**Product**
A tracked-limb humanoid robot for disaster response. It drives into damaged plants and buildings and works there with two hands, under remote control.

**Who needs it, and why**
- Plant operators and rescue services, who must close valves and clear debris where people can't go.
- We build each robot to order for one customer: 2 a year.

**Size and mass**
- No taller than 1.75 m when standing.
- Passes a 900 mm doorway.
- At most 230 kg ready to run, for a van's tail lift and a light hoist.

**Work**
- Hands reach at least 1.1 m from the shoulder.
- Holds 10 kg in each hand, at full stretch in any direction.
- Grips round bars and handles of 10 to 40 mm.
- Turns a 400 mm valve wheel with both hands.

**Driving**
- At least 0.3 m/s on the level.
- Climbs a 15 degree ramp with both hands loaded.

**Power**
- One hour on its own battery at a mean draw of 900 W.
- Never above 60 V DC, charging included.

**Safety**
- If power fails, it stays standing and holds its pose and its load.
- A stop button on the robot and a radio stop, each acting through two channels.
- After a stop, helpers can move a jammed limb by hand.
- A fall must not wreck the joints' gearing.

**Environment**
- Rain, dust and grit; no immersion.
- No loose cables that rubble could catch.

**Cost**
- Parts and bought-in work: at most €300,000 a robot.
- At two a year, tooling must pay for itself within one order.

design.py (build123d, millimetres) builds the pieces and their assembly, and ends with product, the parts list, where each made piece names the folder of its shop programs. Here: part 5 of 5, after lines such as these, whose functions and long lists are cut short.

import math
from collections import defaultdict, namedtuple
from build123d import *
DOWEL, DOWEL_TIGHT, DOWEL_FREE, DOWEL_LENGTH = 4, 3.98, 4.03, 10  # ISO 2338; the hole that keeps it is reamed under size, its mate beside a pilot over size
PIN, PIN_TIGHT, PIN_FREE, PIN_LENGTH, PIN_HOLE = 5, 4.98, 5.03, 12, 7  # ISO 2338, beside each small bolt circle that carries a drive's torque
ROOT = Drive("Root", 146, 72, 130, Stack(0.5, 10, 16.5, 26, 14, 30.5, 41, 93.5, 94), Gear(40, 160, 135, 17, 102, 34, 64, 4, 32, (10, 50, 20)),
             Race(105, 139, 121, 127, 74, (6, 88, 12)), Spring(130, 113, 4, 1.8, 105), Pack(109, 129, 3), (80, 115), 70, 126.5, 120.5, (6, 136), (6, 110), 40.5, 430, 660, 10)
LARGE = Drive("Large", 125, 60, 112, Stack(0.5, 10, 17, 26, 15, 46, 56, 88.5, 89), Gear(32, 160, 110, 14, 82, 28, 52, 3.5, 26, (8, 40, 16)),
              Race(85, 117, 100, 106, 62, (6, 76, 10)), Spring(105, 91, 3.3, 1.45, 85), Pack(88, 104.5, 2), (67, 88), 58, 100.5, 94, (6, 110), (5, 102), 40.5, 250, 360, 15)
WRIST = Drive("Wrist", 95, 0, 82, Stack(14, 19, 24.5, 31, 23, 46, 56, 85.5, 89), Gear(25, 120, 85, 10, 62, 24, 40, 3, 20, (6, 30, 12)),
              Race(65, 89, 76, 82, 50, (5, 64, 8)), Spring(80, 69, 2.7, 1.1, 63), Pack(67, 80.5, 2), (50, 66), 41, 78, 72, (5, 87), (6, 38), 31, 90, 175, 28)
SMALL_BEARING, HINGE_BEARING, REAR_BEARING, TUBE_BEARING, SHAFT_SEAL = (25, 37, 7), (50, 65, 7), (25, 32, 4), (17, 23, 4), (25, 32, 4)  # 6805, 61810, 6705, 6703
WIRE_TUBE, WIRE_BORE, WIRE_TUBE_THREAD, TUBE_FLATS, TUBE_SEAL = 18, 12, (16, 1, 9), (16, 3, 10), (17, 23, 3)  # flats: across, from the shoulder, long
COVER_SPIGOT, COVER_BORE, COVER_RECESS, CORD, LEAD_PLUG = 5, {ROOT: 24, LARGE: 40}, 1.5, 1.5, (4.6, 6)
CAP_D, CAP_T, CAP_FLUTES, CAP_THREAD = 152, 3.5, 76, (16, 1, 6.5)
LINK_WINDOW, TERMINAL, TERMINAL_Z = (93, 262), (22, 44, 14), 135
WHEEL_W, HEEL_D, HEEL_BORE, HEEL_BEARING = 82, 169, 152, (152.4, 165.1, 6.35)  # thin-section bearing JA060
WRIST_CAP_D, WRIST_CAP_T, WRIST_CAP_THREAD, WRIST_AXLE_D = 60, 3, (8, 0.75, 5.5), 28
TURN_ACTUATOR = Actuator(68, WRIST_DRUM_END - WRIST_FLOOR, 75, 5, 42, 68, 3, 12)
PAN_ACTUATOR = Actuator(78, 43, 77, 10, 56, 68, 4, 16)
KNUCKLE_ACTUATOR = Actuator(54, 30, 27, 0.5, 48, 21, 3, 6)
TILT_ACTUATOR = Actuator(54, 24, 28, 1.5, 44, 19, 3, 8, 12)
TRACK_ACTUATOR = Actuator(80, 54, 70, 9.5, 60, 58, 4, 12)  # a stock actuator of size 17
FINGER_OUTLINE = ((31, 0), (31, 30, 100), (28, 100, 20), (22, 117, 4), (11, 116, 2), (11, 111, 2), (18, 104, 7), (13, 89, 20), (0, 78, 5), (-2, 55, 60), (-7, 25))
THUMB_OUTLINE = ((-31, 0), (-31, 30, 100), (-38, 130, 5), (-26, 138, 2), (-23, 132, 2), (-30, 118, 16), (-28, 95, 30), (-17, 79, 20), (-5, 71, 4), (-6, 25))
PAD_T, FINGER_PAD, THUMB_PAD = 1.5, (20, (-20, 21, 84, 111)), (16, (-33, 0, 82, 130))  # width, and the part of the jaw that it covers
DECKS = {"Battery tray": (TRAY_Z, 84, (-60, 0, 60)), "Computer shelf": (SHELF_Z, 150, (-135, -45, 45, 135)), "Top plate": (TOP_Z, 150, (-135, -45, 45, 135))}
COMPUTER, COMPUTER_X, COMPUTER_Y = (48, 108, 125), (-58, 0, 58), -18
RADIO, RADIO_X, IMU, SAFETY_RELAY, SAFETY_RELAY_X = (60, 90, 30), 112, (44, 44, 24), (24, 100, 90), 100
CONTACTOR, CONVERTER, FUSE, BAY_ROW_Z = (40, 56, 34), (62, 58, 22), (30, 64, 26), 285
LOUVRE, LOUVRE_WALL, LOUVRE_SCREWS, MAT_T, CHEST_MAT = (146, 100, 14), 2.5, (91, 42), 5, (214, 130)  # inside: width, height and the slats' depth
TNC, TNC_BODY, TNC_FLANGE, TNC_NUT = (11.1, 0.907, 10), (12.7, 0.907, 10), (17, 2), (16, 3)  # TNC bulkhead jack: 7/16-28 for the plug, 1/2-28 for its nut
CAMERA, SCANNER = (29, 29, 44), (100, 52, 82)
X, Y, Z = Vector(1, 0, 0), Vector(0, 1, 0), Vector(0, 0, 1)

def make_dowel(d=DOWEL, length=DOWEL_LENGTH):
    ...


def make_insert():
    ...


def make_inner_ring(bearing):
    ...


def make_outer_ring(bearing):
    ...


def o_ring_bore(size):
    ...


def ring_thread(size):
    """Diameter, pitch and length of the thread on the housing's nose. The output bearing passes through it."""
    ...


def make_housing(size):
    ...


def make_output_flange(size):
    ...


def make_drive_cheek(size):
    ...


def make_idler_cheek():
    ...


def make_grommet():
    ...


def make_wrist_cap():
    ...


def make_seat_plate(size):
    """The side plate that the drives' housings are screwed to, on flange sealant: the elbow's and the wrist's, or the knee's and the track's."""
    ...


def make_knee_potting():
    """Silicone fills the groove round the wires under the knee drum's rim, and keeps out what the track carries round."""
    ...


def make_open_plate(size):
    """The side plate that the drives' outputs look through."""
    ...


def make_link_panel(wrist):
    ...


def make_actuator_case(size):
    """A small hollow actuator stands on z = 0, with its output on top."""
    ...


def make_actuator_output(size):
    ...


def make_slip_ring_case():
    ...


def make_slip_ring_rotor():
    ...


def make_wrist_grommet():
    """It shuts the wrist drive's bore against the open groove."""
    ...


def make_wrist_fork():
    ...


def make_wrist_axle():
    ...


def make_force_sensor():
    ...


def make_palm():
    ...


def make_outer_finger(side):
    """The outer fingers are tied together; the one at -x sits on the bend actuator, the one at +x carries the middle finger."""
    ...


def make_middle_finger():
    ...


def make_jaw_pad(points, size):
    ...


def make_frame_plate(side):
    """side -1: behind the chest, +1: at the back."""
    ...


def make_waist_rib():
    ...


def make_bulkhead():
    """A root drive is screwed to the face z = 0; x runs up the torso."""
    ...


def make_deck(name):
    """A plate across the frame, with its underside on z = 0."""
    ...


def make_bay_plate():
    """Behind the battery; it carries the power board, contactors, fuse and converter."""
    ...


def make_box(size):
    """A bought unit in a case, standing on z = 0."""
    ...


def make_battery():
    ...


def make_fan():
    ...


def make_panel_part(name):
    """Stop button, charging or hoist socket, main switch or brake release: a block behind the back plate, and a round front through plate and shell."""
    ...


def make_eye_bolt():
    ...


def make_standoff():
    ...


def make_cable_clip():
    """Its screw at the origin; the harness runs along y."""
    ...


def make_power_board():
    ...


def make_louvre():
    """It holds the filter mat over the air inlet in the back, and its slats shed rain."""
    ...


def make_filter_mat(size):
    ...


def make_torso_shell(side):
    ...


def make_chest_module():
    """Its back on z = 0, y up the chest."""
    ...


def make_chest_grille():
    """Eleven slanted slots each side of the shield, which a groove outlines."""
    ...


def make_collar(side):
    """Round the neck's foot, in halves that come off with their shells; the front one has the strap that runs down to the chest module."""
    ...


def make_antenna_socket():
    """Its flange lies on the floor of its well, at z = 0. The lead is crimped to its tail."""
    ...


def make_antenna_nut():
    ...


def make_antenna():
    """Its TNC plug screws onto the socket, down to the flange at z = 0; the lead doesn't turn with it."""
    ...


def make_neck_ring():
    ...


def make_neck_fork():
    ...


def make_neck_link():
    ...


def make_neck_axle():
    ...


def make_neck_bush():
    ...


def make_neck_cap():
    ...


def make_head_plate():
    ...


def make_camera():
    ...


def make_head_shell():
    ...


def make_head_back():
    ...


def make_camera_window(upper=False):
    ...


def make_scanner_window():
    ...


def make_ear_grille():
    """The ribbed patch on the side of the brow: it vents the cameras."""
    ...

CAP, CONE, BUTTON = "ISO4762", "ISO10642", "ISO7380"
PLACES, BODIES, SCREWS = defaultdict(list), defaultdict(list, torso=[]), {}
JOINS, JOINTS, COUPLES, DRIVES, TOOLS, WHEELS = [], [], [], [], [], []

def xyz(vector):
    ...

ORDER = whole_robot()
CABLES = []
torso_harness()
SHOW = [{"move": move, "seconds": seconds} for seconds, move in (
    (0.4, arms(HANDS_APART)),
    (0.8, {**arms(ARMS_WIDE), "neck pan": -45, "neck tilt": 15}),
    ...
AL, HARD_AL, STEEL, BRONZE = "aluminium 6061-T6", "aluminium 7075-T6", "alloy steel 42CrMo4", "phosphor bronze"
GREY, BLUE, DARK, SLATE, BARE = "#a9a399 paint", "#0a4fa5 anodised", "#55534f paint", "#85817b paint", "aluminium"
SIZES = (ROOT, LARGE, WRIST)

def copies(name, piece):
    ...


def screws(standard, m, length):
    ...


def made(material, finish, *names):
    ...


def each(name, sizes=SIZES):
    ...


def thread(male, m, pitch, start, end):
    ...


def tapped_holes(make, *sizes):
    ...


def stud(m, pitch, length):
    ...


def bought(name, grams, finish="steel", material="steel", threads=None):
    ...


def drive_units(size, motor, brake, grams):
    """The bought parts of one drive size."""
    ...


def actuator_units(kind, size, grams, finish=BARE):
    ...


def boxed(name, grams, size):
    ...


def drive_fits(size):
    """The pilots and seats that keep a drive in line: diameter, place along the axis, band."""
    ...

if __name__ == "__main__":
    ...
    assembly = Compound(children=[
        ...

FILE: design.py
        *copies("Track actuator output", make_actuator_output(TRACK_ACTUATOR)),  # Track actuator output
        *copies("Forearm seat plate", make_seat_plate(LARGE)),  # Forearm seat plate
        *copies("Forearm open plate", make_open_plate(LARGE)),  # Forearm open plate
        *copies("Forearm panel", make_link_panel(wrist=True)),  # Forearm panel
        *copies("Wrist fork", make_wrist_fork()),  # Wrist fork
        *copies("Wrist axle", make_wrist_axle()),  # Wrist axle
        *copies("Wrist cap", make_wrist_cap()),  # Wrist cap
        *copies("Force sensor", make_force_sensor()),  # Force sensor
        *copies("Palm", make_palm()),  # Palm
        *copies("Outer finger", make_outer_finger(-1)),  # Outer finger
        *copies("Tie finger", make_outer_finger(1)),  # Tie finger
        *copies("Middle finger", make_middle_finger()),  # Middle finger
        *copies("Finger pad", make_jaw_pad(FINGER_OUTLINE, FINGER_PAD)),  # Finger pad
        *copies("Thumb pad", make_jaw_pad(THUMB_OUTLINE, THUMB_PAD)),  # Thumb pad
        *copies("Wrist roll actuator case", make_actuator_case(TURN_ACTUATOR)),  # Wrist roll actuator case
        *copies("Wrist roll actuator output", make_actuator_output(TURN_ACTUATOR)),  # Wrist roll actuator output
        *copies("Slip ring case", make_slip_ring_case()),  # Slip ring case
        *copies("Slip ring rotor", make_slip_ring_rotor()),  # Slip ring rotor
        *copies("Knuckle actuator case", make_actuator_case(KNUCKLE_ACTUATOR)),  # Knuckle actuator case
        *copies("Knuckle actuator output", make_actuator_output(KNUCKLE_ACTUATOR)),  # Knuckle actuator output
        *copies("Front plate", make_frame_plate(-1)),  # Front plate
        *copies("Back plate", make_frame_plate(1)),  # Back plate
        *copies("Bulkhead", make_bulkhead()),  # Bulkhead
        *copies("Battery tray", make_deck("Battery tray")),  # Battery tray
        *copies("Computer shelf", make_deck("Computer shelf")),  # Computer shelf
        *copies("Top plate", make_deck("Top plate")),  # Top plate
        *copies("Waist rib", make_waist_rib()),  # Waist rib
        *copies("Bay plate", make_bay_plate()),  # Bay plate
        *copies("Battery", make_battery()),  # Battery
        *copies("Computer", make_box(COMPUTER)),  # Computer
        *copies("Inertial unit", make_box(IMU)),  # Inertial unit
        *copies("Radio", make_box(RADIO)),  # Radio
        *copies("Network switch", make_box(RADIO)),  # Network switch
        *copies("Main fuse", make_box(FUSE)),  # Main fuse
        *copies("Contactor", make_box(CONTACTOR)),  # Contactor
        *copies("Safety relay", make_box(SAFETY_RELAY)),  # Safety relay
        *copies("Converter", make_box(CONVERTER)),  # Converter
        *copies("Power board", make_power_board()),  # Power board
        *copies("Standoff", make_standoff()),  # Standoff
        *copies("Fan", make_fan()),  # Fan
        *copies("Cable clip", make_cable_clip()),  # Cable clip
        *copies("Terminal block", make_box(TERMINAL)),  # Terminal block
        *copies("Stop button", make_panel_part("Stop button")),  # Stop button
        *copies("Charging socket", make_panel_part("Charging socket")),  # Charging socket
        *copies("Main switch", make_panel_part("Main switch")),  # Main switch
        *copies("Brake release", make_panel_part("Brake release")),  # Brake release
        *copies("Hoist socket", make_panel_part("Hoist socket")),  # Hoist socket
        *copies("Eye bolt", make_eye_bolt()),  # Eye bolt
        *copies("Front shell", make_torso_shell(-1)),  # Front shell
        *copies("Back shell", make_torso_shell(1)),  # Back shell
        *copies("Louvre", make_louvre()),  # Louvre
        *copies("Back mat", make_filter_mat(LOUVRE)),  # Back mat
        *copies("Chest mat", make_filter_mat(CHEST_MAT)),  # Chest mat
        *copies("Chest module", make_chest_module()),  # Chest module
        *copies("Chest grille", make_chest_grille()),  # Chest grille
        *copies("Front collar", make_collar(-1)),  # Front collar
        *copies("Back collar", make_collar(1)),  # Back collar
        *copies("Antenna", make_antenna()),  # Antenna
        *copies("Antenna socket", make_antenna_socket()),  # Antenna socket
        *copies("Antenna nut", make_antenna_nut()),  # Antenna nut
        *copies("Neck pan actuator case", make_actuator_case(PAN_ACTUATOR)),  # Neck pan actuator case
        *copies("Neck pan actuator output", make_actuator_output(PAN_ACTUATOR)),  # Neck pan actuator output
        *copies("Neck ring", make_neck_ring()),  # Neck ring
        *copies("Neck fork", make_neck_fork()),  # Neck fork
        *copies("Neck link", make_neck_link()),  # Neck link
        *copies("Neck axle", make_neck_axle()),  # Neck axle
        *copies("Neck bush", make_neck_bush()),  # Neck bush
        *copies("Neck cap", make_neck_cap()),  # Neck cap
        *copies("Neck tilt actuator case", make_actuator_case(TILT_ACTUATOR)),  # Neck tilt actuator case
        *copies("Neck tilt actuator output", make_actuator_output(TILT_ACTUATOR)),  # Neck tilt actuator output
        *copies("Head plate", make_head_plate()),  # Head plate
        *copies("Camera", make_camera()),  # Camera
        *copies("Laser scanner", make_box(SCANNER)),  # Laser scanner
        *copies("Head shell", make_head_shell()),  # Head shell
        *copies("Head back", make_head_back()),  # Head back
        *copies("Camera window", make_camera_window()),  # Camera window
        *copies("Brow window", make_camera_window(upper=True)),  # Brow window
        *copies("Scanner window", make_scanner_window()),  # Scanner window
        *copies("Ear grille", make_ear_grille()),  # Ear grille
        *copies("Bearing 6805 outer ring", make_outer_ring(SMALL_BEARING)),  # Bearing 6805 outer ring
        *copies("Bearing 6805 inner ring", make_inner_ring(SMALL_BEARING)),  # Bearing 6805 inner ring
        *copies("Bearing 6705 outer ring", make_outer_ring(REAR_BEARING)),  # Bearing 6705 outer ring
        *copies("Bearing 6705 inner ring", make_inner_ring(REAR_BEARING)),  # Bearing 6705 inner ring
        *copies("Bearing 6703 outer ring", make_outer_ring(TUBE_BEARING)),  # Bearing 6703 outer ring
        *copies("Bearing 6703 inner ring", make_inner_ring(TUBE_BEARING)),  # Bearing 6703 inner ring
        *copies("Bearing 61810 outer ring", make_outer_ring(HINGE_BEARING)),  # Bearing 61810 outer ring
        *copies("Bearing 61810 inner ring", make_inner_ring(HINGE_BEARING)),  # Bearing 61810 inner ring
        *copies("Bearing 61805 V outer ring", make_outer_ring(SMALL_BEARING)),  # Bearing 61805 V outer ring
        *copies("Bearing 61805 V inner ring", make_inner_ring(SMALL_BEARING)),  # Bearing 61805 V inner ring
        *copies("Bearing JA060 outer ring", make_outer_ring(HEEL_BEARING)),  # Bearing JA060 outer ring
        *copies("Bearing JA060 inner ring", make_inner_ring(HEEL_BEARING)),  # Bearing JA060 inner ring
        *copies("Grommet", make_grommet()),  # Grommet
        *copies("Wrist grommet", make_wrist_grommet()),  # Wrist grommet
        *copies("Knee potting", make_knee_potting()),  # Knee potting
        *copies("Insert", make_insert()),  # Insert
        *copies("Dowel", make_dowel()),  # Dowel
        *copies("Drive pin", make_dowel(PIN, PIN_LENGTH)),  # Drive pin
        *screws(CONE, 3, 6),  # Countersunk screw M3x6, thread lock
        *screws(CONE, 3, 8),  # Countersunk screw M3x8, thread lock
        *screws(CONE, 4, 12),  # Countersunk screw M4x12, thread lock
        *screws(CONE, 4, 25),  # Countersunk screw M4x25, thread lock
        *screws(CONE, 5, 10),  # Countersunk screw M5x10, thread lock
        *screws(CONE, 5, 16),  # Countersunk screw M5x16, thread lock
        *screws(CONE, 6, 16),  # Countersunk screw M6x16, thread lock
        *screws(CONE, 6, 20),  # Countersunk screw M6x20, thread lock
        *screws(CAP, 3, 6),  # Cap screw M3x6, thread lock
        *screws(CAP, 3, 8),  # Cap screw M3x8, thread lock
        *screws(CAP, 3, 12),  # Cap screw M3x12, thread lock
        *screws(CAP, 3, 25),  # Cap screw M3x25, thread lock
        *screws(CAP, 3, 45),  # Cap screw M3x45, thread lock
        *screws(CAP, 4, 8),  # Cap screw M4x8, thread lock
        *screws(CAP, 4, 12),  # Cap screw M4x12, thread lock
        *screws(CAP, 4, 16),  # Cap screw M4x16, thread lock
        *screws(CAP, 4, 30),  # Cap screw M4x30, thread lock
        *screws(CAP, 5, 12),  # Cap screw M5x12, thread lock
        *screws(CAP, 5, 16),  # Cap screw M5x16, thread lock
        *screws(CAP, 5, 20),  # Cap screw M5x20, thread lock
        *screws(CAP, 5, 25),  # Cap screw M5x25, thread lock
        *screws(CAP, 6, 10),  # Cap screw M6x10, thread lock
        *screws(CAP, 6, 12),  # Cap screw M6x12, thread lock
        *screws(CAP, 6, 16),  # Cap screw M6x16, thread lock
        *screws(CAP, 6, 30),  # Cap screw M6x30, thread lock
        *screws(CAP, 6, 35),  # Cap screw M6x35, thread lock
        *screws(CAP, 6, 40),  # Cap screw M6x40, thread lock
        *screws(CAP, 6, 50),  # Cap screw M6x50, thread lock
        *screws(CAP, 6, 65),  # Cap screw M6x65, thread lock
        *screws(CAP, 6, 75),  # Cap screw M6x75, thread lock
        *screws(CAP, 8, 16),  # Cap screw M8x16, thread lock
        *screws(CAP, 8, 25),  # Cap screw M8x25, thread lock
        *screws(CAP, 8, 30),  # Cap screw M8x30, thread lock
        *screws(CAP, 10, 20),  # Cap screw M10x20, thread lock
        *screws(BUTTON, 4, 8),  # Button screw M4x8
        *screws(BUTTON, 4, 10),  # Button screw M4x10
        *screws(BUTTON, 5, 10),  # Button screw M5x10
    ])

    pieces = {
        **made(AL, BLUE, *each("housing", SIZES[1:]), *each("gear ring", SIZES[1:]), *each("drive cover", SIZES[:2]), "Hinge cap", "Wrist cap", "Neck cap", "Neck ring"),
        **made(HARD_AL, BLUE, "Root housing", "Root gear ring", *each("output flange")),
        **made(AL, BARE, *each("end shield"), "Shaft hub", "Front plate", "Back plate", "Bulkhead", *DECKS, "Waist rib", "Bay plate", "Head plate", "Track frame", "Heel ring"),
        **made(AL, "#6f6c66 anodised", *each("wire tube"), "Heel wheel", "Toe sprocket"),
        **made(STEEL, "steel", "Root motor shaft", "Motor shaft", *each("clutch hub"), *each("clamp ring", SIZES[:2])),
        **made(BRONZE, "bronze", *each("clutch lining"), *each("outer plate")), **made("spring steel", "steel", *each("inner plate")),
        **made(HARD_AL, BARE, *each("clutch ring"), "Strap axle", "Hinge axle", "Wrist axle", "Neck axle", "Toe axle"),
        **made("acetal (POM)", "#a9a399 plastic", "Skid"), **made("foam", "black rubber", "Yoke gasket"),
        **made(AL, GREY, "Yoke", "Strap", "Limb tube", "Fork base", "Fork plug", "Knee cheek", "Elbow cheek", "Idler cheek", "Link frame", "Lower leg seat plate",
               "Lower leg open plate", "Forearm seat plate", "Forearm open plate", "Neck fork", "Neck link"),
        **made(HARD_AL, GREY, "Wrist fork", "Palm", "Outer finger", "Tie finger", "Middle finger"),
        **made("aluminium 5052-H32", DARK, "Yoke panel", "Fork panel", "Lower leg panel", "Forearm panel"),
        **made("ABS", GREY, "Front shell", "Back shell"),
        **made("PETG", GREY, "Head shell", "Head back"), **made("PETG", DARK, "Chest module"), **made("PA12", DARK, "Front collar", "Back collar"), **made("PA12", SLATE, "Chest grille", "Ear grille", "Louvre"),
        **made("acrylic", "#3c3b39 plastic", "Camera window", "Brow window", "Scanner window"),
        **made("FR4", "green plastic", "Driver board", "Power board"),
        **drive_units(ROOT, 600, 4.5, (810, 200, 420, 420, 540, 770, 260, 300, 25, 102, 18, 3)),
        **drive_units(LARGE, 530, 2.5, (450, 120, 260, 330, 390, 420, 220, 200, 20, 56, 12, 2)),
        **drive_units(WRIST, 350, 1, (200, 70, 125, 140, 160, 210, 110, 110, 10, 27, 7, 1)),
        **actuator_units("Wrist roll", TURN_ACTUATOR, (480, 70), BLUE), **actuator_units("Knuckle", KNUCKLE_ACTUATOR, (280, 20)),
        **actuator_units("Neck pan", PAN_ACTUATOR, (720, 130)), **actuator_units("Neck tilt", TILT_ACTUATOR, (290, 20)), **actuator_units("Track", TRACK_ACTUATOR, (850, 130)),
        **{f"{size.name} O-ring": {"bought": f"ORING {o_ring_bore(size):g}x{CORD}"} for size in SIZES[:2]},
        **{f"Bearing 61805 V {ring} ring": bought("full-complement ball bearing 61805, sealed, 25 x 37 x 7, 5.3 kN static", 12) for ring in ("outer", "inner")},
        **{f"Bearing 6805 {ring} ring": {"bought": "BEARING 6805"} for ring in ("outer", "inner")},
        **{f"Bearing 61810 {ring} ring": bought("ball bearing 61810-2RS, 50 x 65 x 7", 26) for ring in ("outer", "inner")},
        **{f"Bearing JA060 {ring} ring": bought("thin-section ball bearing JA060, sealed, 152.4 x 165.1 x 6.35, 7 kN static", 64) for ring in ("outer", "inner")},
        **{f"Bearing 6705 {ring} ring": bought("ball bearing 6705-2RS, 25 x 32 x 4", 3.5) for ring in ("outer", "inner")},
        **{f"Bearing 6703 {ring} ring": bought("ball bearing 6703-2RS, 17 x 23 x 4", 2) for ring in ("outer", "inner")},
        **{f"Slip ring {part}": bought("capsule slip ring 12 x 20, twelve ways, 60 V 2 A each", grams, "black plastic", "PA6") for part, grams in (("case", 5), ("rotor", 1))},
        "Shaft seal": bought("rotary lip seal 25 x 32 x 4", 2, "black rubber", "rubber NBR"),
        "Tube seal": bought("rotary lip seal 17 x 23 x 3", 1, "black rubber", "rubber NBR"),
        "Wave spring": bought("wave spring washer 29 x 31.8 x 0.3 for a bearing, 2.4 high when free, 30 N at 1.2", 0.3, "blackened steel", "spring steel"),
        "Track belt": bought("endless timing belt 80 AT10 x 1120, polyurethane with steel cords, guide K13 and a wear-resistant back", 600, "#a9a399 rubber", "TPU"),
        "Finger pad": bought("self-adhesive nitrile grip strip 20 x 1.5", 1, "#a9a399 rubber", "rubber NBR"),
        "Thumb pad": bought("self-adhesive nitrile grip strip 16 x 1.5", 1.5, "#a9a399 rubber", "rubber NBR"),
        "Back mat": bought("water-repellent filter mat G3, 146 x 100 x 5", 2, "black rubber", "foam"),
        "Chest mat": bought("water-repellent filter mat G3, 214 x 130 x 5, self-adhesive rim", 4, "black rubber", "foam"),
        "Motor encoder ring": bought("two-track magnetic ring of the motor encoder, 55 x 25, 64 pole pairs", 22),
        "Output encoder ring": bought("two-track magnetic ring of the absolute output encoder, 34.6 x 17, 32 pole pairs", 7),
        "Motor plug": bought("three-pole plug with crimp pins, 20 A", 0.5, "black plastic", "PA6"),
        "Brake plug": bought("two-pole plug with crimp pins, 3 A", 0.3, "black plastic", "PA6"),
        "Limb plug": bought("keyed plug pair with crimp contacts, two of 60 V 50 A and four for signals, self-adhesive foot", 20, "black plastic", "PA6"),
        "Wrist servo driver": bought("ring servo driver 48 V 15 A with encoder heads, brake output, safe torque off and CAN", 35, "green plastic", "FR4"),
        "Force sensor": bought("six-axis force sensor 77 x 13.5, 48 V, CAN", 160, GREY, AL),
        "Battery": bought("lithium-ion battery pack in an aluminium case, 51.8 V 25 Ah, with BMS, protection and thermistor", 9000, "black paint", AL, tapped_holes(make_battery)),
        "Computer": boxed("quad-core computer 24 V 45 W with CAN and Ethernet", 900, COMPUTER),
        "Inertial unit": boxed("inertial measurement unit 24 V 2 W", 60, IMU),
        "Radio": boxed("radio 5 GHz 24 V 10 W with two-channel radio stop", 200, RADIO),
        "Network switch": boxed("Ethernet switch 24 V 5 W, 8 ports, power over data", 200, RADIO),
        "Main fuse": boxed("fuses 58 V 100 A and 10 A in a two-way holder", 100, FUSE),
        "Contactor": boxed("contactor 60 V 150 A with precharge and mirror contact, coil 24 V 4 W", 220, CONTACTOR),
        "Safety relay": boxed("two-channel safety relay 24 V 3 W with contactor monitoring, three safety contacts 60 V", 190, SAFETY_RELAY),
        "Converter": boxed("DC converter 48 V to 24 V 300 W", 220, CONVERTER),
        "Laser scanner": boxed("laser scanner 24 V 8 W, Ethernet", 420, SCANNER),
        "Camera": boxed("camera with lens 24 V 3 W, Ethernet", 130, CAMERA),
        "Fan": bought("fan 80 x 25, 24 V 4 W", 85, "black plastic", "PBT-GF30"),
        "Stop button": bought("emergency stop button 30, two break contacts", 70, "red plastic", "PA6", tapped_holes(make_panel_part, "Stop button")),
        "Charging socket": bought("charging socket 58 V 20 A", 70, "black plastic", "PA6", tapped_holes(make_panel_part, "Charging socket")),
        "Main switch": bought("battery isolator switch, 60 V DC 150 A", 140, "black plastic", "PA6", tapped_holes(make_panel_part, "Main switch")),
        "Brake release": bought("four-way hold-to-run switch 30, a separate contact for each way, spring return to off, 60 V DC 3 A", 80, "yellow plastic", "PA6", tapped_holes(make_panel_part, "Brake release")),
        "Hoist socket": bought("two-pole keyed socket 30 with sealing cap, 60 V DC 3 A", 60, "black plastic", "PA6", tapped_holes(make_panel_part, "Hoist socket")),
        "Terminal block": bought("plug-in terminal block for two supply and four signal wires, with fused outputs 58 V 10 A and 5 A", 18, "black plastic", "PA6", tapped_holes(make_box, TERMINAL)),
        "Cable clip": bought("rubber-lined P-clip DIN 3016, 7 x 9", 3),
        "Neck bush": bought("flanged nylon bush 8 x 10 x 10", 0.4, "white plastic", "PA6"),
        "Antenna": bought("antenna 5 GHz with TNC plug", 90, DARK, "ASA", [thread(False, *TNC[:2], Z * 0, Z * (TNC[2] + 1))]),
        "Antenna socket": bought("TNC bulkhead jack, 50 ohm, front mount", 18, "nickel", "brass C360", stud(*TNC_BODY) + [thread(True, *TNC[:2], Z * TNC_FLANGE[1], Z * (TNC_FLANGE[1] + TNC[2]))]),
        "Antenna nut": bought("nut 1/2-28 of the TNC jack", 2, "nickel", "brass C360", [thread(False, *TNC_BODY[:2], Z * 0, Z * TNC_NUT[1])]),
        "Eye bolt": bought("lifting eye bolt M8, grade 8, 300 kg in any direction", 50, threads=stud(8, 1.25, 17)),
        "Standoff": bought("hexagon standoff M3 x 8, male and female", 2, "brass", "brass C360", stud(3, 0.5, 4) + tapped_holes(make_standoff)),
        "Grommet": bought("silicone sealing grommet 12 x 6 for three wires", 0.6, "black rubber", "silicone"),
        "Wrist grommet": bought("silicone sealing grommet 12 x 6 for three thin wires", 0.8, "black rubber", "silicone"),
        "Knee potting": bought("neutral-cure silicone adhesive sealant", 0.4, "black rubber", "silicone"),
        "Cover grommet": bought("silicone membrane grommet 40 x 4 for three wires", 6, "black rubber", "silicone"),
        "Insert": {"bought": "INSERT M4x6"},
        "Dowel": {"bought": f"ISO2338 {DOWEL}x{DOWEL_LENGTH}"},
        "Drive pin": {"bought": f"ISO2338 {PIN}x{PIN_LENGTH}"},
        **{name: {"bought": size} for name, size in SCREWS.items()},
    }
    for name, make, sizes in (("Knee cheek", make_drive_cheek, [ROOT]), ("Elbow cheek", make_drive_cheek, [LARGE]), ("Idler cheek", make_idler_cheek, []),
                              ("Wrist fork", make_wrist_fork, []), ("Wrist axle", make_wrist_axle, [])):
        pieces[name]["threads"] = tapped_holes(make, *sizes)
    pieces["Hinge cap"]["threads"], pieces["Wrist cap"]["threads"] = stud(*CAP_THREAD), stud(*WRIST_CAP_THREAD)
    for size in SIZES:
        (m, pitch, _), stack, shoulder = ring_thread(size), size.stack, size.stack.hub + size.gear.boss_t
        pieces[f"{size.name} housing"]["threads"] = [thread(True, m, pitch, Z * (stack.thread + pitch / 2), Z * (stack.seam - 2 * pitch)), *tapped_holes(make_housing, size)]
        pieces[f"{size.name} gear ring"]["threads"] = [thread(False, m, pitch, Z * stack.seam, Z * stack.thread)]
        pieces[f"{size.name} output flange"]["threads"] = tapped_holes(make_output_flange, size)
        pieces[f"{size.name} wire tube"]["threads"] = [thread(True, *WIRE_TUBE_THREAD[:2], Z * shoulder, Z * (shoulder - WIRE_TUBE_THREAD[2]))]

    product = {
        "name": "Disaster response humanoid robot",
        "yearly": 2,
        "pieces": pieces,
        "bodies": dict(BODIES),
        "joins": JOINS,
        "joints": JOINTS,
        "couples": COUPLES,
        "drives": DRIVES,
        "rolls": {"along": xyz(-Y), "wheels": WHEELS, "driven_by": WHEELS[0][0]},
        "tools": TOOLS,
        "order": ORDER,
        "tolerances": {**{piece: fits for size in SIZES for piece, fits in drive_fits(size).items()}, "together": [["Bulkhead", "Front plate"]]},

        # Motor bus, 51.8 V (57.4 charged), 100 A: battery, main switch (the isolator), main fuse, two contactors in series and power board, on 16 mm2. The board has
        #   a 50 A fuse and bolt terminals under rubber boots for each limb, whose motors take 44 or 49 A at their rated power, and a 5 A fuse for the neck. A 4 mm2 trunk
        #   runs from drive to drive as far as elbow and knee. At each drive a 2.5 mm2 branch is welded on under a heat-shrink sleeve, 5 thick, and ends in an insulated,
        #   keyed plug XT30, 5.2 high; so no board carries the next one's current, and each has a 20 A fuse of its own. A terminal block in each forearm and lower leg
        #   has a 10 A fuse for the wrist pitch drive or the track, and a 5 A fuse for wrist roll and hand. Their slip ring has four ways, 8 A, for each pole, and four for signals.
        # Each drum drive's board feeds its motor (three phases, 20 A peak) and its 24 V brake (chopped from the run line), and reads both encoder rings by heads on its
        #   underside. The output ring gives the joint's angle at power-on; torque comes from the phase currents, and a shift between the rings shows that the
        #   clutch has slipped. The wrist pitch drive has a bought driver of the same kind. All boards are varnished.
        # Wrist roll, wrist bend, grip, neck and track actuators have driver, brake and encoder inside; they and the force sensors hang on the same bus.
        # Logic, 24 V, 12 A: a 10 A fuse and the converter, ahead of the contactors. It feeds the three computers, radio, network switch, safety relay and both fans,
        #   and through the power board the inertial unit. The scanner takes power and data over single-pair Ethernet from the switch, and passes both on to the cameras.
        # Stop circuit, 24 V: stop button and radio stop lie in both channels of the safety relay. It holds the two contactors in, watches their mirror contacts, and
        #   reports to a computer. Its third contact feeds the run line (51.8 V, 4 A time-lag), from which alone every driver takes the supply of its gate drivers and its brake: with
        #   that open the bridges are off and every spring brake closes, whatever a falling limb feeds back into the bus.
        # Standby line, 51.8 V, 2 A time-lag: from the converter's fuse or, with a flat battery, from the charging socket, each through a diode. It keeps every driver's controller,
        #   encoders and CAN alive through a stop, so that the pose can be read.
        # Brake release: while the switch on the back is held toward a limb, the standby line feeds that limb's run line through a diode. The contactors stay open; a driver
        #   that finds its run line live and the bus dead opens its brake and shorts its motor, so that the limb can be moved slowly by hand. The switch's two leg contacts
        #   take their feed through the hoist socket, which the load link in the sling closes above 150 kg, or a bridging plug when the robot lies on the ground.
        # Charging: from the socket on the back to the battery's own management; the pack stays in the robot.
        "cables": CABLES,
        "show": SHOW,
        "spec": {"grams": 201000, "volts": 51.8, "watts": 900, "run_hours": 1},
    }
